We build riding mowers and supply the spare parts for their decks.
We need a spindle assembly that carries one blade under the deck and takes its drive from the belt above.

1. Volume is 200,000 a year, for the line and as boxed spares. The aim is 14 euros each, complete and ready to fit.
2. The deck is 3 mm steel with a 101.6 mm (4 in) hole and four clearance holes for 5/16 in screws on a 127 mm circle. The unit goes in from above; the screws go in from below.
3. The V-belt is 12.7 mm wide and 8 mm deep, for a 36 degree groove. Its centre runs 70 mm above the deck's top face, within 1 mm. The pulley is 159 mm outside. The belt cover leaves 105 mm above the deck.
4. The blade is 3.05 mm thick and seats 62 mm below the deck's top face, within 1 mm. Its S-shaped centre hole fits a two-lobed driver 37 mm across with a 16 mm waist. A 5/8-18 UNF nut holds it, tightened to 110 N m.
5. The unit passes 5 kW at 3,200 rpm under 600 N of total belt pull. The blade brake reverses the torque.
6. It survives a stone strike of 3 kN sideways at the blade's seat.
7. It runs 1,000 hours without greasing, in wet grass, sand and hose water, with the bearings at up to 80 °C.
8. It weighs 2.5 kg at most.
9. A mechanic fits it with hand tools, and its threads arrive undamaged.
10. Our works has lathes, welding, plastics moulding, presses, grinding, die casting, mills, broaching, cold heading and a paint line. Iron castings, forgings, springs, plating, heat treatment and standard parts come from regular suppliers.

The designer's answer:

**What the belt, the blade and a stone ask**

5 kW at 3,200 rpm is 5,000 / 335 = 15 N m. The belt slips before it can pass 600 N × 0.072 m = 43 N m, so I size the drive for that, in both directions.

A nut at 110 N m pulls about 110 / (0.2 × 0.0159) = 35 kN. This load is far larger than the belt's, and it decides most of the small sections.

The belt runs 70 mm above the deck and the blade 62 mm below it. A long shaft is therefore given, and the question is where to support it.

**Where the bearings go, and what holds them**

| Choice | Option | At the brief's limits | Verdict |
|---|---|---|---|
| Bearings | two 6204 close together at the blade, 20 mm between centres | 600 × 119 / 20 = 3.6 kN; 250 h | too short a life |
| | tapered rollers | strong enough, but play must be set on every unit, and they need separate seals | loses on cost |
| | two sealed 6204, 69 mm between centres | 600 × 119 / 69 = 1.04 kN; 10,000 h | chosen |
| Housing | grey iron | 0.16 l × 7.1 = 1.1 kg; unit 2.8 kg | too heavy |
| | die-cast aluminium | 0.44 kg; unit 2.1 kg | chosen |
| Pulley hub | 40 mm hub above the web | 70 + 2 + 40 + 15 = 127 mm over the deck | hits the cover |
| | hub below the web | shaft's tip at 94 mm | chosen |
| Shaft | turned from 47 mm bar | 2.4 kg of bar for a 0.43 kg shaft | loses on cost |
| | cold formed | little waste | chosen |

The lives are (13 kN / load)³ million turns, at 192,000 turns an hour.

A stone puts 3,000 × 82 / 69 = 3.6 kN on the blade-end bearing. Belt pull can add 0.4 kN, so it sees 4.0 kN against a static rating of 6.6 kN. A 17 mm bearing is closer to its limit, and leaves no room for a hexagon between a 5/8 in thread and the journal.

**One clamped stack, to keep the nut's load off the balls**

The pulley nut pulls the shaft's collar against the blade-end inner ring. The force runs through that ring, a sleeve, the second inner ring, the dust shield and the pulley's hub, back to the nut. All of these turn together.

The outer rings sit against two shoulders in the housing, 55 ±0.03 mm apart. If the sleeve were much shorter than this, the nut would pull the inner rings together and load the balls. I make it 55.05 ±0.02 mm, so it is 0 to 0.10 mm longer. The clamp shortens it by 35,000 × 55 / (210,000 × 238) = 0.04 mm. At 80 °C the housing's shoulders move apart by another 55 × 0.00001 × 60 = 0.03 mm. The sleeve can thus end 0.06 mm too long when cold or 0.07 mm too short when hot. C3 bearings are chosen for their axial play, but what the tightest seats leave of it has to be worked out before release. If it is too little, the sleeve's length or limits must change.

**Turning the pulley without trusting sheet metal**

A pulley of two pressed halves is cheap, but soft painted sheet should carry neither the nut's load nor a hexagon. A steel hub does both jobs:

- A 20.04 mm bore on the 19.99 mm journal holds the pulley within 0.025 mm of centre.
- A 17 mm hexagon engages the shaft over 11.4 mm and drives both ways, so reversed torque doesn't pass through the nut.
- A knurled spigot is pressed through both webs, and a thin lip is rolled over behind them.
- The nut bears on a turned seat 0.2 mm proud of that lip. Its load passes by the paint, at 35,000 / 144 = 243 MPa in S355.

In the groove, the top of a 12.7 mm belt lies at a radius of 72 mm and its underside at 64 mm. That is 3 mm outside the lower end of the straight flanks, so the belt wedges and never bottoms.

**Seating the blade**

The stud centres the blade, which is then turned until it drops over the lobes. They stand 2.7 mm tall, less than the blade's 3.05 mm, so the nut presses on the blade and not on the lobes. A recess 0.76 mm deep round them clears the burr of the blade's hole. Blade and nut together take 17.75 mm of the 18 mm stud.

A thread can't be rolled full up to the lobes. A relief 13.8 mm across takes its place there, so the nut runs freely down to the blade. It carries 35,000 / 150 = 233 MPa, or about 300 MPa with half the nut's torque as twist. Tempered to class 8.8, which is still to be specified, the shaft yields at 640 MPa. R1 corners limit the notch.

**Keeping grass and water out**

The bearings have their own rubber seals and no grease nipple. Two rotating guards protect them without touching:

- The blade flange runs 2.5 mm deep in the housing's mouth, with 0.65 mm of radial gap.
- The shield's skirt overlaps the housing's boss by 4 mm. The smallest gap is 0.8 mm, at the bend.

**How each piece is made**

| Piece | Material | Process | What it asks of the shape |
|---|---|---|---|
| Housing | aluminium A380 | die cast; seats bored in one chucking; feet drilled and tapped | draft along one axis, cored arms, ribs in place of thick walls |
| Shaft | bolt steel 23MnB4 | cold formed, threads rolled, relief turned, drive milled, hardened and tempered, phosphated, journal ground | diameters that fall away from the flange both ways; 30 degree cones |
| Sleeve | S355 tube | parted and faced | stock diameters, square ends |
| Spacer (pulley hub) | S355 thick tube | turned, broached, zinc plated, riveted into the pulley | bore, hexagon and spigot on one axis; a lip thin enough to roll |
| Dust shield | S355 sheet, 1.2 mm | blanked, drawn, pierced, zinc plated | even thickness, bends of two thicknesses |
| Pulley half, two | DC01 sheet, 2 mm | pressed, spot welded in pairs, painted | one die for both; a flat web for the electrodes |

At this volume the dies and heading tools are spread over enough pieces to serve the cost aim.

**Bought in**

Two 6204-2RS C3 bearings, an all-metal flange lock nut for the pulley, a flange nut for the blade, four 5/16-18 × 3/4 in screws with locking patch, a vinyl cap for the stud, and retaining compound for the bearings' seats.

**Order of assembly**

1. Weld the pulley halves back to back and paint them. Press in the hub and roll its lip.
2. Coat the blade-end bearing's outer ring thinly with retaining compound and press it into the housing by that ring.
3. Push the shaft through from the blade end and drop the sleeve over it.
4. Coat the second bearing in the same way and press it in, by its outer ring, to its shoulder.
5. Add shield, pulley and nut. Tighten to 110 N m, holding the shaft by its lobes.
6. Start the four screws in the feet, push the cap on the stud and pack the blade nut.

**Check against the brief**

| Need | Verdict |
|---|---|
| 14 euros at 200,000 a year | not costed; pressed pulley, cold-formed shaft, stock tube and standard bearings serve it. Suppliers' prices and the works' own times are to be added up before tooling |
| Deck fit | met: a 99.4 mm step and its 0.8 mm root fillet enter the 101.6 mm hole with 0.3 mm to spare all round, and the four 5/16 in screws lie on the 127 mm circle. Round a 100 mm step the fillet would fill the gap, and a smaller hole or a burr would lift the feet off the deck |
| Belt line 70 ±1 mm, pulley 159 mm, cover 105 mm | met: 70.25, 159 and 94 mm |
| Blade seat 62 ±1 mm | met: 61.8 mm |
| Blade drive | to be tested: the brief gives its main sizes, not its whole curve. Take the outline from a real blade before tooling |
| Nuts at 110 N m | met in pressure and tension at 35 kN. The shaft's threads are oiled and may pull 110 / (0.15 × 0.0159) = 46 kN or more. A shield of S235 would yield above 40 kN; in S355 it holds 355 × 169 = 60 kN. The hub's seat yields first, above 355 × 144 = 51 kN, so the pull at 110 N m is to be measured. The flange's bending and the blade are to be tested: the nut presses the blade mostly over the recess, and if it bends in by 3.05 - 2.7 = 0.35 mm, the nut reaches the lobes and the recess must be made narrower |
| 5 kW, 600 N | bearings met; the pulley's spot welds are loaded afresh at every turn and need an endurance run |
| 3 kN strike | bearings met, 4.0 of 6.6 kN; shaft met at class 8.8: 3,000 × 13 mm = 39 N m bends the journal at 50 MPa, beside the clamp's 111 MPa; the cast arms are to be tested |
| 1,000 h without greasing | bearing fatigue met, 10,000 h; grease and seals to be tested |
| Bearings at 80 °C | to be tested: the looser seats let go near 50 °C, and retaining compound then holds the outer rings, at 3 of 10 MPa. The axial play is still to be worked out |
| 2.5 kg | met: about 2.1 kg |
| Hand fitting, protected threads | met: four screws, one nut, a cap |

The bearings' fit is a trade-off. The seats grip the bearings by 0.014 to 0.050 mm at room temperature. Aluminium outgrows steel by 47 × 0.00001 × 60 = 0.028 mm at 80 °C, so the loosest seats let go near 50 °C and their outer rings may creep. A tighter seat would squeeze the bearings' running clearance when cold. Both outer rings are therefore bonded into their seats with a retaining compound. At 80 °C it has to hold the loosest seat closed by 0.028 - 0.014 = 0.014 mm, or 0.007 mm on the radius. Round a 4 mm wall this pulls on the bond with 70,000 × 4 × 0.007 / 25² = 3 MPa, so I specify a compound that still holds 10 MPa on aluminium at 80 °C. Before release, the rings must be shown not to creep at that heat.

The hub's lip is rolled by an orbital riveter, limited to 30 kN. A plain press that flattened it all at once could crush the hub; the forming force is to be confirmed on first pieces.

design.py (build123d, millimetres) builds the pieces and their assembly, and ends with product, the parts list, where each made piece names the folder of its shop programs. Its other words: bodies: what moves as one, the first standing still; joins: how the copies of a body hold; joints: a tree, each at 0 in the pose drawn; loose: taken away before the rest moves; flexible: thin and springy; order: each copy with the way it comes from, and how far; show: about six seconds of the product at work; stands: false if it is held, hung or bolted down; mounted: what a wall, door or bench holds; set: formed after fitting; beside: lies by the product; part_of: the larger machine; yearly: how many are made in a year; spec: the ratings, loads, sizes and flows of such a product; tolerances: datums, sizes and fits that matter, by piece.

FILE: design.py
"""Blade spindle of a riding mower's deck, upside down as it is shipped: pulley below, blade stud above."""
import math

from build123d import *


# Ball bearing 6204-2RS C3
BEARING_BORE, BEARING_D, BEARING_W = 20, 47, 14
INNER_RING_D, SEAL_D, SEAL_SUNK, RING_CORNER = 28.6, 38.4, 0.3, 0.8

# Threads 5/8-18 UNF on the shaft and 5/16-18 UNC in the feet
THREAD_D, SCREW_D, PITCH = 25.4 * 5 / 8, 25.4 * 5 / 16, 25.4 / 18

# Housing; heights count from the underside of the arms
ARMS, ARM_ANGLE = 4, 45
HOUSING_H, NOSE_D, CONE_ANGLE = 74.5, 56, 17.5
BOLT_CIRCLE, FOOT_R, FOOT_H, FOOT_DRAFT, ARM_R = 127, 11.5, 14.5, 5, 66
FOOT_HOLES, SINK_D = [tuple(place.position)[:2] for place in PolarLocations(BOLT_CIRCLE / 2, ARMS, ARM_ANGLE)], 9
STEP_D, STEP_H, STEP_RISE = 99.4, 20, 1  # step and root fillet enter a 4 in hole in the deck, with 0.3 to spare all round
HOLLOW_AT, HOLLOW_ANGLE, HOLLOW_R, HOLLOW_DRAFT = 26.3, 35, 12, 2  # the V between two arms
BARREL_D = 54  # at the nose
RIB_AT, RIB_W, RIB_DRAFT, CREST_R = 4.7, 3.8, 1.2, 0.5  # RIB_W is at the root
POCKET_SIDE, POCKET_ANGLE = 16.3, 7  # the pockets' outer flank: its offset at the axis, its lean
POCKET_FLOOR = 21
LIP_H, LIP_W = 26, 1.4  # the low wall that closes the pockets
POST_AT, POST_D, POST_H = 43, 8.8, 32
BOSS_D, BOSS_H, BAND_D, BAND_H = 54, 12.5, 52.5, 6
EDGE_R, ROOT_R, DRAFT = 0.8, 2, 2
CORES = [(27.5, 47, 17), (50, 56, 10.5)]  # under each arm: from radius, to radius, depth
CORE_WALL, CORE_R, CORE_DRAFT = 3.2, 2, 2.5
SEAT_D, SEAT_LIMITS = BEARING_D - 0.036, [-0.014, 0.011]  # R7 seat of the 6204
MOUTH_D, MOUTH_H, WAIST_D, WAIST_DRAFT, LEAD_IN = 48, 4, 42, 1, 0.5
LOW_SHOULDER = BEARING_W - BOSS_H
HIGH_SHOULDER = HOUSING_H - MOUTH_H - BEARING_W
WAIST_Z = (LOW_SHOULDER + HIGH_SHOULDER) / 2

# Pulley half, for a 1/2 in V-belt; heights count from the joint of the halves
PULLEY_D, PULLEY_T, GROOVE_ANGLE = 159, 2, 36
WEB_R, ROOT_AT, ROOT_H, PULLEY_BEND = 57, 59.5, 2.4, 4
RIM_AT, RIM_ANGLE, TRIM = 77.5, 30, 1  # the rim flares to lead the belt in
JIG_HOLE_D, JIG_HOLE_AT = 8.5, 30
HUB_HOLE_D = 24

# Spacer, which is the pulley's hub; heights count from its shoulder
SPACER_D, SPACER_L, BREAK = 26.9, 40, 0.4  # DN20 tube
PILOT_D, PILOT_L = 20.04, 27  # centres the pulley on the ground journal
HEX_AF = 17  # the rest of the bore drives the shaft
SPIGOT_D, SPIGOT_L = HUB_HOLE_D + 0.05, 2 * PULLEY_T  # knurled and pressed through both webs
NUT_SEAT_D, NUT_SEAT_H = 22.4, 1.1  # the spigot's turned end, proud of the webs
STAKE_H = 0.9  # a thin lip round that seat, rolled over the web by orbital riveting

# Shield and sleeve
SHIELD_D, SHIELD_H, SHIELD_T, SHIELD_BEND = 57, 6.4, 1.2, 2.4
SHIELD_BORE, SHIELD_HUB_D, SHIELD_FLOOR_D, SHIELD_RISE = 20.2, 27.5, 33.5, 1  # only the raised middle touches the bearing
SLEEVE_OVER = 0.05  # within the bearings' axial play; the nut's load and the housing's warmth take it up
SHOULDER_LIMIT, SLEEVE_LIMIT = 0.03, 0.02  # plus or minus, so that no sleeve is shorter than the shoulders are apart
SLEEVE_D, SLEEVE_BORE, SLEEVE_L = 26.9, 20.5, HIGH_SHOULDER - LOW_SHOULDER + SLEEVE_OVER  # DN20 tube

# Bought fasteners
NUT_AF, NUT_H, NUT_FLANGE_D, NUT_EDGE, NUT_SINK_D = 23.8, 14.7, 32, 2.4, 17.2
SCREW_L, SCREW_AF, SCREW_HEAD_H, SCREW_FLANGE_D, SCREW_EDGE = 19, 12.7, 7.2, 17.2, 1.3
SCREW_DENT_D, SCREW_DENT = 9.5, 0.6
SCREW_GAP = 4.5  # the screws are shipped untightened; in use they clamp the deck's sheet

# The stack, from the shaft's pulley end up
PULLEY_Z = 24
SPACER_Z = PULLEY_Z + PULLEY_T
NUT_Z = SPACER_Z - SPIGOT_L - NUT_SEAT_H
SHIELD_Z = SPACER_Z + SPACER_L
LOW_BEARING_Z = SHIELD_Z + SHIELD_T
HOUSING_Z = LOW_BEARING_Z + SLEEVE_OVER + BOSS_H
HIGH_BEARING_Z = HOUSING_Z + HIGH_SHOULDER

# Shaft
JOURNAL_D = BEARING_BORE - 0.01  # g5 slip fit; the nut clamps the inner rings
BLANK_D, TIP_CHAMFER = THREAD_D - 0.65 * PITCH, 1  # the threads are rolled; the pulley's runs out in its blank
RELIEF_D, RELIEF_W, RELIEF_R = 13.8, 3.4, 1  # takes away the stud's run-out, so that the blade nut turns freely down to the blade
RELIEF_FLOOR = RELIEF_W - (THREAD_D - RELIEF_D) / 2  # a 45 degree flank rises from here to the thread
CONE_Z, DIE_ANGLE = NUT_Z + 2 * PITCH, 30  # a cone inside the hub leads from the thread to the hexagon
HEX_PLAY, HEX_END = 0.2, SHIELD_Z - PILOT_L + 1
HEX_CORNER = (HEX_AF - HEX_PLAY) / math.sqrt(3)
COLLAR_D, COLLAR_H, COLLAR_R = 28, 0.5, 0.6  # bears on the inner ring only
FLANGE_BACK = 1  # a cone thickens the flange toward the collar, under the recess
FLANGE_D, FLANGE_T, FLANGE_EDGE, STUD_L = 46.7, 4.3, 0.5, 18  # seat and 5/8-18 stud; blade and nut leave the stud's tip just proud
DRIVE_D, DRIVE_H = 37, 2.7
HOOK_W, HOOK_R, THROAT_R = 6.5, 14, 6.5  # two hooks, for a blade with an S-shaped centre hole
DRIVE_WAIST = 16  # hardly wider than the stud, which so centres the blade before it drops on
RECESS_W, RECESS_H = 6, 0.76  # round the drive, for the burr of the blade's hole
COLLAR_Z = HIGH_BEARING_Z + BEARING_W
FLANGE_Z = COLLAR_Z + COLLAR_H + FLANGE_BACK + FLANGE_T  # the blade's seat
DRIVE_Z = FLANGE_Z + DRIVE_H
SHAFT_L = FLANGE_Z + STUD_L
SHAFT_THREADS = [(0, CONE_Z - PITCH), (DRIVE_Z + RELIEF_W, SHAFT_L)]

# Thread cap
CAP_D, CAP_MOUTH_D, CAP_BELLY, CAP_SHOULDER, CAP_H = 17.8, 16.8, 6, 16, 17.8
CAP_PIP_D, CAP_PIP_H, CAP_R = 4, 1.7, 2
CAP_BORE, CAP_DEPTH, CAP_DOME = 15.6, SHAFT_L - DRIVE_Z, 1.8  # the vinyl stretches over the thread

PULLEY_ANGLE = 225
BLADE_NUT_AT = (-105, 40, 0)  # packed loose; in use it takes the cap's place and clamps the blade
UP, DOWN = (Align.CENTER, Align.CENTER, Align.MIN), (Align.CENTER, Align.CENTER, Align.MAX)


def tan(degrees):
    return math.tan(math.radians(degrees))


def cone_r(z):
    return NOSE_D / 2 + (HOUSING_H - z) * tan(CONE_ANGLE)


def on_cone(point):
    return abs(math.hypot(point.X, point.Y) - cone_r(point.Z)) < 0.01


def corners(sketch, *points):
    return [sketch.vertices().sort_by_distance((*point, 0))[0] for point in points]


def cross():
    """The plan of the four arms, with a rounded V between each two."""
    reach = BOLT_CIRCLE / 2 + 2 * FOOT_R
    with BuildSketch() as plan:
        Circle(reach)
        with PolarLocations(HOLLOW_AT, ARMS):
            Polygon((0, 0), (reach * tan(HOLLOW_ANGLE), -reach), (reach, 0), (reach * tan(HOLLOW_ANGLE), reach), align=None, mode=Mode.SUBTRACT)
        fillet(plan.vertices().sort_by_distance((0, 0, 0))[:ARMS], HOLLOW_R)
    return plan.sketch


def rib_pockets():
    """The three pockets between the ribs of an arm that points along x."""
    far, top, lip = STEP_D / 2, HOUSING_H + 1, cone_r(LIP_H) - LIP_W
    floor = [(BARREL_D / 2 + (top - POCKET_FLOOR) * tan(RIB_DRAFT), POCKET_FLOOR), (lip - (LIP_H - POCKET_FLOOR) * tan(FOOT_DRAFT), POCKET_FLOOR)]
    with BuildPart() as pockets:
        with BuildSketch(Plane.XZ.rotated((0, 0, -ARM_ANGLE))) as section:
            Polygon((BARREL_D / 2, top), *floor, (lip, LIP_H), (far, LIP_H), (far, top), align=None)
            fillet(corners(section, *floor), ROOT_R)
            fillet(corners(section, (lip, LIP_H)), EDGE_R / 2)
        revolve(axis=Axis.Z, revolution_arc=360 / ARMS)
        with BuildSketch(Plane.XY.offset(POCKET_FLOOR - 1)):  # a rib and the wall of the hollow, each side
            with Locations((far, RIB_AT)):
                Rectangle(2 * far, RIB_W)
            Polygon((0, POCKET_SIDE), (2 * far, POCKET_SIDE - 2 * far * tan(POCKET_ANGLE)), (2 * far, far), (0, far), align=None)
            mirror(about=Plane.XZ)
        extrude(amount=HOUSING_H, dir=(0, 0, 1), taper=RIB_DRAFT, mode=Mode.SUBTRACT)
        flanks = [face for face in pockets.faces().filter_by(GeomType.PLANE) if abs(face.normal_at().Y) > 0.9]
        fillet([face.edges().sort_by(Axis.Z)[0] for face in flanks], EDGE_R)
    return pockets.part


def arm_cores(inner, outer, depth):
    """A pair of cored pockets under an arm that points along x"""
    corner, lean = HOLLOW_AT * math.cos(math.radians(ARM_ANGLE)), tan(ARM_ANGLE - HOLLOW_ANGLE)
    with BuildPart() as cores:
        with BuildSketch() as plan:
            Polygon((corner, CORE_WALL / 2), (ARM_R, CORE_WALL / 2), (ARM_R, corner - CORE_WALL - (ARM_R - corner) * lean), (corner, corner - CORE_WALL), align=None)
            Circle(outer, mode=Mode.INTERSECT)
            Circle(inner, mode=Mode.SUBTRACT)
            fillet(plan.vertices(), CORE_R)
        extrude(amount=depth)
        draft(cores.faces().sort_by(Axis.Z)[1:-1], Plane.XY, CORE_DRAFT)
        fillet(cores.edges().group_by(Axis.Z)[-1], EDGE_R)
        mirror(about=Plane.XZ)
    return cores.part


def housing_body():
    """The die casting without its bore and screw holes."""
    step_foot, step_edge = (STEP_D / 2, FOOT_H), (STEP_D / 2 - (STEP_H - FOOT_H) * tan(DRAFT), STEP_H)
    cone_foot = (cone_r(STEP_H + STEP_RISE), STEP_H + STEP_RISE)
    with BuildPart() as body:
        with BuildSketch(Plane.XZ) as section:
            Polygon((0, 0), (ARM_R, 0), (ARM_R, FOOT_H), step_foot, step_edge, cone_foot, (NOSE_D / 2, HOUSING_H), (0, HOUSING_H), align=None)
            fillet(corners(section, step_edge, cone_foot), ROOT_R)
            fillet(corners(section, step_foot), EDGE_R)
        revolve(axis=Axis.Z)
        with PolarLocations(BOLT_CIRCLE / 2, ARMS, ARM_ANGLE):
            Cone(FOOT_R, FOOT_R - FOOT_H * tan(FOOT_DRAFT), FOOT_H, align=UP)
        extrude(cross(), HOUSING_H + 1, taper=HOLLOW_DRAFT, mode=Mode.INTERSECT)
        hollows = [f for f in body.faces() if f.bounding_box().size.Z > HOUSING_H - FOOT_H and f.bounding_box().min.Z < 1]
        tips = [f for f in body.faces() if f.bounding_box().min.Z < 1 and abs(f.bounding_box().max.Z - FOOT_H) < 0.01]
        fillet([e for f in hollows + tips for e in f.edges() if FOOT_H - 0.01 < e.bounding_box().min.Z < HOUSING_H - 0.01], EDGE_R)

        pockets = [rib_pockets(), *(arm_cores(*core) for core in CORES)]
        with PolarLocations(0, ARMS, ARM_ANGLE):
            add(pockets, mode=Mode.SUBTRACT)
        fillet([e for e in body.edges(Select.LAST) if e.length > HOUSING_H / 2 and on_cone(e @ 0.5)], CREST_R)

        # a post between the ribs of each arm
        with BuildPart(Plane.XY.offset(STEP_H - 1), mode=Mode.PRIVATE) as post:
            tall = POST_H - STEP_H + 1
            Cone(POST_D / 2 + tall * tan(DRAFT), POST_D / 2, tall, align=UP)
            fillet(post.edges().sort_by(Axis.Z)[-1], EDGE_R / 2)
        with PolarLocations(POST_AT, ARMS, ARM_ANGLE):
            add(post.part)

        with Locations((0, 0, -BOSS_H)):
            Cone(BOSS_D / 2 - BOSS_H * tan(DRAFT), BOSS_D / 2, BOSS_H, align=UP)
    return body.part


def waist():
    """(r, z) of the cast bore between the two shoulders"""
    return [(WAIST_D / 2, LOW_SHOULDER), (WAIST_D / 2 - (WAIST_Z - LOW_SHOULDER) * tan(WAIST_DRAFT), WAIST_Z), (WAIST_D / 2, HIGH_SHOULDER)]


def make_housing():
    seat, mouth, band = SEAT_D / 2, MOUTH_D / 2, BAND_D / 2
    with BuildPart() as housing:
        add(housing_body())
        with BuildSketch(Plane.XZ):
            Polygon((0, -BOSS_H), (seat + LEAD_IN, -BOSS_H), (seat, LEAD_IN - BOSS_H), (seat, LOW_SHOULDER), *waist(), (seat, HIGH_SHOULDER),
                    (seat, HOUSING_H - MOUTH_H), (mouth, HOUSING_H - MOUTH_H + LEAD_IN), (mouth, HOUSING_H), (0, HOUSING_H), align=None)
            # the turned band that runs in the shield
            Polygon((band - LEAD_IN, -BOSS_H), (BOSS_D, -BOSS_H), (BOSS_D, BAND_H - BOSS_H), (band, BAND_H - BOSS_H), (band, LEAD_IN - BOSS_H), align=None)
        revolve(axis=Axis.Z, mode=Mode.SUBTRACT)
        with Locations([(*at, FOOT_H) for at in FOOT_HOLES]):
            CounterSinkHole(SCREW_D / 2, SINK_D / 2, FOOT_H, 90)
    return housing.part


def hexagon_line(journal):
    """(r, z) of the two cones and the hexagon's corners, from the thread's blank up to a journal of that radius."""
    return [(BLANK_D / 2, CONE_Z), (HEX_CORNER, CONE_Z + (HEX_CORNER - BLANK_D / 2) / tan(DIE_ANGLE)),
            (HEX_CORNER, HEX_END), (journal, HEX_END + (journal - HEX_CORNER) / tan(DIE_ANGLE))]


def flange_line():
    """(r, z) from the collar round the flange's rim to the blade's seat."""
    rim, under = FLANGE_D / 2, FLANGE_Z - FLANGE_T
    return [(COLLAR_D / 2, COLLAR_Z + COLLAR_H), (rim - FLANGE_EDGE, under), (rim, under + FLANGE_EDGE),
            (rim, FLANGE_Z - FLANGE_EDGE), (rim - FLANGE_EDGE, FLANGE_Z)]


def relief_corners():
    """(r, z) of both ends of the relief's floor."""
    return [(RELIEF_D / 2, DRIVE_Z), (RELIEF_D / 2, DRIVE_Z + RELIEF_FLOOR)]


def shaft_outline():
    """(r, z) of the finished shaft, from its pulley end."""
    thread, blank, journal = THREAD_D / 2, BLANK_D / 2, JOURNAL_D / 2
    (_, low), (high, _) = SHAFT_THREADS
    return [(0, 0), (thread - TIP_CHAMFER, 0), (thread, TIP_CHAMFER), (thread, low), (blank, low), *hexagon_line(journal), (journal, COLLAR_Z),
            (COLLAR_D / 2, COLLAR_Z), *flange_line(), (DRIVE_WAIST / 2, FLANGE_Z), (DRIVE_WAIST / 2, DRIVE_Z), *relief_corners(),
            (thread, high), (thread, SHAFT_L - TIP_CHAMFER), (thread - TIP_CHAMFER, SHAFT_L), (0, SHAFT_L)]


def blade_drive():
    """The S that drives the blade, tips on the x axis. Throats and recess have a cutter's sizes, as the header strikes no hollow outline"""
    with BuildSketch() as drive:
        with BuildLine(mode=Mode.PRIVATE) as hook:
            RadiusArc((0, 0), ((DRIVE_D - HOOK_W) / 2, 0), -HOOK_R)
        with PolarLocations(0, 2):
            SlotArc(hook.edge(), HOOK_W)
        Circle(DRIVE_WAIST / 2)
        offset(amount=THROAT_R)  # out and in again rounds the throats
        offset(amount=-THROAT_R)
    return drive.sketch


def make_shaft():
    drive = blade_drive()
    with BuildPart() as shaft:
        with BuildSketch(Plane.XZ) as section:
            Polygon(*shaft_outline(), align=None)
            fillet(corners(section, (JOURNAL_D / 2, COLLAR_Z)), COLLAR_R)
            fillet(corners(section, *relief_corners()), RELIEF_R)
        revolve(axis=Axis.Z)
        with BuildSketch(Plane.XY.offset(CONE_Z)):
            Circle(BEARING_BORE)
            RegularPolygon((HEX_AF - HEX_PLAY) / 2, 6, major_radius=False, mode=Mode.SUBTRACT)
        extrude(amount=HEX_END - CONE_Z, mode=Mode.SUBTRACT)
        with BuildSketch(Plane.XY.offset(FLANGE_Z - RECESS_H)):
            add(drive)
            offset(amount=RECESS_W)
        extrude(amount=RECESS_H + DRIVE_H, mode=Mode.SUBTRACT)
        with BuildSketch(Plane.XY.offset(FLANGE_Z - RECESS_H)):
            add(drive)
        extrude(amount=RECESS_H + DRIVE_H)
    return shaft.part


def pressing(points, radius, thickness):
    """A round piece of even sheet; points are (r, z) along the middle of the sheet, radius is the inside of its bends."""
    with BuildPart() as sheet:
        with BuildSketch(Plane.XZ):
            with BuildLine():
                FilletPolyline(*points, radius=radius + thickness / 2)
            trace(line_width=thickness)
        revolve(axis=Axis.Z)
    return sheet.part


def pulley_line():
    """Web, root of the groove, cone and flared rim."""
    mid, rim = PULLEY_T / 2, PULLEY_D / 2 + TRIM
    cone_top = ROOT_H + mid + (RIM_AT - ROOT_AT) * tan(GROOVE_ANGLE / 2)
    return [(0, mid), (WEB_R, mid), (ROOT_AT, ROOT_H + mid), (RIM_AT, cone_top), (rim, cone_top + (rim - RIM_AT) * tan(RIM_ANGLE))]


def make_pulley_half():
    with BuildPart() as half:
        add(pressing(pulley_line(), PULLEY_BEND, PULLEY_T))
        Cylinder(PULLEY_D / 2, PULLEY_Z, align=UP, mode=Mode.INTERSECT)  # the trimmed edge
        Hole(HUB_HOLE_D / 2)
        with Locations((JIG_HOLE_AT, 0)):
            Hole(JIG_HOLE_D / 2)
    return half.part


def shield_line():
    """Raised middle, floor and skirt."""
    mid, skirt = SHIELD_T / 2, (SHIELD_D - SHIELD_T) / 2
    return [(0, mid), (SHIELD_HUB_D / 2, mid), (SHIELD_FLOOR_D / 2, mid - SHIELD_RISE), (skirt, mid - SHIELD_RISE), (skirt, SHIELD_H - SHIELD_RISE)]


def make_shield():
    with BuildPart() as shield:
        add(pressing(shield_line(), SHIELD_BEND, SHIELD_T))
        Hole(SHIELD_BORE / 2)
    return shield.part


def spacer_blank(lip):
    """The pulley's hub with a lip of that height round the nut's seat, before it is rolled over."""
    with BuildPart() as hub:
        Cylinder(SPACER_D / 2, SPACER_L, align=UP)
        chamfer(hub.edges().sort_by(Axis.Z)[-1], BREAK)
        Cylinder(SPIGOT_D / 2, SPIGOT_L + NUT_SEAT_H + lip, align=DOWN)
        chamfer(hub.edges().sort_by(Axis.Z)[0], BREAK)
        with Locations((0, 0, -SPIGOT_L - NUT_SEAT_H)):
            Cylinder(NUT_SEAT_D / 2, SPACER_L, align=DOWN, mode=Mode.SUBTRACT)
        with Locations((0, 0, SPACER_L)):
            CounterSinkHole(PILOT_D / 2, PILOT_D / 2 + BREAK, PILOT_L, 90)
        with BuildSketch():
            RegularPolygon(HEX_AF / 2, 6, major_radius=False)
        extrude(amount=SPACER_L, both=True, mode=Mode.SUBTRACT)
    return hub.part


def make_spacer():
    """The nut's seat stands proud of the rolled lip, so the hub carries the nut's load past the painted webs."""
    with BuildPart() as spacer:
        add(spacer_blank(0))
        with BuildSketch(Plane.XY.offset(-SPIGOT_L)) as lip:
            Circle(SPACER_D / 2)
            Circle(NUT_SEAT_D / 2, mode=Mode.SUBTRACT)
        extrude(amount=-NUT_SEAT_H, mode=Mode.SUBTRACT)
        extrude(lip.sketch, amount=-STAKE_H)
    return spacer.part


def make_sleeve():
    """Carries the nut's load from one inner ring to the other"""
    with BuildPart() as sleeve:
        Cylinder(SLEEVE_D / 2, SLEEVE_L, align=UP)
        Hole(SLEEVE_BORE / 2)
        chamfer(sleeve.edges().filter_by(GeomType.CIRCLE), BREAK)
    return sleeve.part


def make_cap():
    """Dipped vinyl thread protector, with the drip at its tip."""
    shoulder, pip, nook = (CAP_D / 2, CAP_SHOULDER), (CAP_PIP_D / 2, CAP_H), (CAP_BORE / 2, CAP_DEPTH)
    outside = [(CAP_MOUTH_D / 2, 0), (CAP_D / 2, CAP_BELLY), shoulder, pip, (CAP_PIP_D / 6, CAP_H + CAP_PIP_H), (0, CAP_H + CAP_PIP_H)]
    with BuildPart() as cap:
        with BuildSketch(Plane.XZ) as section:
            Polygon(*outside, (0, CAP_DEPTH + CAP_DOME), nook, (CAP_BORE / 2, 0), align=None)
            fillet(corners(section, shoulder, pip), CAP_R)
            fillet(corners(section, nook), CAP_R / 2)
        revolve(axis=Axis.Z)
    return cap.part

def make_inner_ring():
    with BuildPart() as ring:
        Cylinder(INNER_RING_D / 2, BEARING_W, align=UP)
        Hole(BEARING_BORE / 2)
        chamfer(ring.edges().filter_by(GeomType.CIRCLE).group_by(SortBy.RADIUS)[0], RING_CORNER)
    return ring.part


def make_outer_ring():
    """Outer ring, balls and both seals as one solid"""
    with BuildPart() as ring:
        Cylinder(BEARING_D / 2, BEARING_W, align=UP)
        chamfer(ring.edges().filter_by(GeomType.CIRCLE), RING_CORNER)
        Hole(INNER_RING_D / 2 + 0.05)
        with Locations((0, 0, 0), (0, 0, BEARING_W - SEAL_SUNK)):
            Cylinder(SEAL_D / 2, SEAL_SUNK, align=UP, mode=Mode.SUBTRACT)
    return ring.part

def flanged_hexagon(across, height, flange, edge, slope):
    with BuildPart() as head:
        with BuildSketch():
            RegularPolygon(across / 2, 6, major_radius=False)
        extrude(amount=height)
        Cone(0.475 * across + height / tan(30), 0.475 * across, height, align=UP, mode=Mode.INTERSECT)
        Cylinder(flange / 2, edge, align=UP)
        with Locations((0, 0, edge)):
            Cone(flange / 2, 0.475 * across, (flange - across) / 2 * tan(slope), align=UP)
    return head.part


def make_nut():
    with BuildPart() as nut:
        add(flanged_hexagon(NUT_AF, NUT_H, NUT_FLANGE_D, NUT_EDGE, 30))
        with Locations(Pos(0, 0, NUT_H), Rot(180, 0, 0)):  # the lower countersink clears the thread's run-out
            CounterSinkHole(THREAD_D / 2, NUT_SINK_D / 2, counter_sink_angle=90)
    return nut.part


def make_screw():
    with BuildPart() as screw:
        with Locations((0, 0, -SCREW_L)):
            Cylinder(SCREW_D / 2, SCREW_L, align=UP)
        chamfer(screw.edges().sort_by(Axis.Z)[0], 0.7 * PITCH)
        add(flanged_hexagon(SCREW_AF, SCREW_HEAD_H, SCREW_FLANGE_D, SCREW_EDGE, 10))
        with Locations((0, 0, SCREW_HEAD_H)):
            Hole(SCREW_DENT_D / 2, SCREW_DENT)
    return screw.part


if __name__ == "__main__":
    half, inner_ring, outer_ring, nut, screw = make_pulley_half(), make_inner_ring(), make_outer_ring(), make_nut(), make_screw()
    turned, over = Rot(0, 0, PULLEY_ANGLE), Rot(180, 0, 0)
    assembly = Compound(children=[
        Pos(0, 0, HOUSING_Z) * make_housing(),  # Housing-1
        *[Pos(0, 0, z) * outer_ring for z in (HIGH_BEARING_Z, HOUSING_Z - BOSS_H)],  # Bearing outer ring
        *[Pos(0, 0, z) * inner_ring for z in (HIGH_BEARING_Z, LOW_BEARING_Z)],  # Bearing inner ring
        Pos(0, 0, LOW_BEARING_Z + BEARING_W) * make_sleeve(),  # Sleeve-1
        make_shaft(),  # Shaft-1
        Pos(0, 0, SHIELD_Z) * make_shield(),  # Dust shield-1
        Pos(0, 0, SPACER_Z) * make_spacer(),  # Spacer-1
        Pos(0, 0, PULLEY_Z) * turned * half,  # Pulley half-1
        Pos(0, 0, PULLEY_Z) * turned * over * half,  # Pulley half-2
        Pos(0, 0, NUT_Z) * over * nut,  # Pulley nut-1
        *[Pos(*at, HOUSING_Z + FOOT_H + SCREW_GAP) * Rot(0, 0, 30) * screw for at in FOOT_HOLES],  # Mounting screw
        Pos(0, 0, DRIVE_Z) * make_cap(),  # Thread cap-1
        Pos(BLADE_NUT_AT) * Rot(0, 0, 30) * nut,  # Blade nut-1
    ])


def threaded(male, d, start, end):
    return {"male": male, "d": d, "pitch": PITCH, "from": list(start), "to": list(end)}


def put(*copies, way, travel):
    return {"put": list(copies), "from": [0, 0, way], "travel": travel}


SCREWS = [f"Mounting screw-{k + 1}" for k in range(ARMS)]
NUT = {"material": "steel, grade 5", "grams": 42, "threads": [threaded(False, THREAD_D, (0, 0, 0), (0, 0, NUT_H))]}
SHOULDER_AT, SLEEVE_WALL_AT = (WAIST_D + SEAT_D) / 4, (SLEEVE_BORE + SLEEVE_D) / 4
SEATS = [[0, 0, LOW_SHOULDER - BEARING_W / 2], [0, 0, HIGH_SHOULDER + BEARING_W / 2]]

product = {
    "name": "Mower deck blade spindle",
    "yearly": 200000,
    "part_of": "riding mower deck",
    "stands": False,  # it is bolted to the deck by its feet, the other way up
    "mounted": ["Housing-1"],
    "beside": ["Blade nut-1"],
    "pieces": {
        "Housing": {"folder": "housing", "material": "aluminium A380", "finish": "aluminium",
                    "threads": [threaded(False, SCREW_D, (*at, 0), (*at, FOOT_H)) for at in FOOT_HOLES]},
        "Shaft": {"folder": "shaft", "material": "bolt steel 23MnB4", "finish": "blackened steel",  # black phosphate, oiled
                  "threads": [threaded(True, THREAD_D, (0, 0, a), (0, 0, b)) for a, b in SHAFT_THREADS]},
        "Sleeve": {"folder": "sleeve", "material": "structural steel S355", "finish": "steel"},
        "Dust shield": {"folder": "shield", "material": "structural steel S355", "finish": "zinc steel"},  # carries the nut's load
        "Spacer": {"folder": "spacer", "material": "structural steel S355", "finish": "zinc steel", "set": True},
        "Pulley half": {"folder": "pulley_half", "material": "steel DC01", "finish": "black paint"},
        "Thread cap": {"bought": "dipped vinyl thread cap 5/8 in", "material": "soft PVC", "finish": "black plastic", "grams": 1, "flexible": True},
        "Bearing outer ring": {"bought": "BEARING 6204-2RS", "clearance": "C3"},
        "Bearing inner ring": {"bought": "BEARING 6204-2RS", "clearance": "C3"},
        "Pulley nut": {"bought": "all-metal flange lock nut 5/8-18 UNF, zinc plated", "finish": "zinc steel", **NUT},  # 110 N m
        "Blade nut": {"bought": "hex flange nut 5/8-18 UNF, yellow zinc plated", "finish": "brass", **NUT},  # yellow zinc on steel
        "Mounting screw": {"bought": "hex washer head screw 5/16-18 x 3/4 with locking patch, zinc plated", "material": "steel, grade 5",
                           "finish": "zinc steel", "grams": 16,
                           "threads": [threaded(True, SCREW_D, (0, 0, 0), (0, 0, -SCREW_L))]},
    },
    "bodies": {
        "housing": ["Housing-1", "Bearing outer ring-1", "Bearing outer ring-2", *SCREWS],
        "rotor": ["Shaft-1", "Bearing inner ring-1", "Bearing inner ring-2", "Sleeve-1", "Dust shield-1", "Spacer-1",
                  "Pulley half-1", "Pulley half-2", "Pulley nut-1"],
        "cap": ["Thread cap-1"],
    },
    "joins": [
        ["Bearing outer ring-1", "Housing-1", "press"],  # both outer rings are also bonded in with retaining compound; not drawn
        ["Bearing outer ring-2", "Housing-1", "press"],
        ["Pulley half-1", "Pulley half-2", "weld"],  # twelve spot welds round the webs, close to the groove; not drawn
        ["Spacer-1", "Pulley half-1", "press"],
        ["Spacer-1", "Pulley half-2", "stake"],  # orbital riveting
    ],
    "joints": [
        {"name": "spin", "type": "hinge", "on": "housing", "moves": "rotor", "at": [0, 0, HOUSING_Z + WAIST_Z], "axis": [0, 0, 1]},
        # the cap is pulled off for good before the blade goes on
        {"name": "uncap", "type": "slide", "on": "rotor", "moves": "cap", "at": [0, 0, DRIVE_Z], "axis": [0, 0, 1], "range": [0, 30], "loose": True},
    ],
    "order": [
        {"group": "pulley", "steps": [{"put": ["Pulley half-1"]}, put("Pulley half-2", way=-1, travel=20), put("Spacer-1", way=1, travel=25)]},
        {"put": ["Housing-1"]},
        put("Bearing outer ring-1", "Bearing inner ring-1", way=1, travel=30),
        put("Shaft-1", way=1, travel=165),
        put("Sleeve-1", way=-1, travel=140),  # over the shaft, which centres it
        put("Bearing outer ring-2", "Bearing inner ring-2", way=-1, travel=85),  # pressed by the outer ring, home to its shoulder
        put("Dust shield-1", way=-1, travel=80),
        put("@pulley", way=-1, travel=75),
        put("Pulley nut-1", way=-1, travel=25),
        put(*SCREWS, way=1, travel=25),
        put("Thread cap-1", way=1, travel=25),
        put("Blade nut-1", way=1, travel=25),
    ],
    "tolerances": {
        "Housing": {"datums": [[SHOULDER_AT, 0, LOW_SHOULDER]],
                    "features": [*({"at": at, "size": SEAT_LIMITS} for at in SEATS), {"at": [SHOULDER_AT, 0, HIGH_SHOULDER], "place": SHOULDER_LIMIT}]},
        "Sleeve": {"datums": [[SLEEVE_WALL_AT, 0, 0]], "features": [{"at": [SLEEVE_WALL_AT, 0, SLEEVE_L], "place": SLEEVE_LIMIT}]},
    },
    "show": [{"move": {"uncap": 30}, "seconds": 1}, {"move": {"spin": 1800}, "seconds": 5, "steady": True}],
    "spec": {
        "size": [None, None, 178],
        "mates": [["Shaft-1", "5/8-18"], ["Housing-1", f"PCD {BOLT_CIRCLE}"]],
        "loads": [
            {"on": "Pulley half-1", "newtons": 600, "way": [1, 0, 0], "at": [-70, 0, PULLEY_Z]},  # belt pull; both halves share it
            {"joint": "spin", "newton_metres": 15},  # 5 kW at 3200 rpm
            {"on": "Shaft-1", "newtons": 3000, "way": [1, 0, 0], "at": [0, 0, FLANGE_Z]},  # a blow on the blade
        ],
    },
}
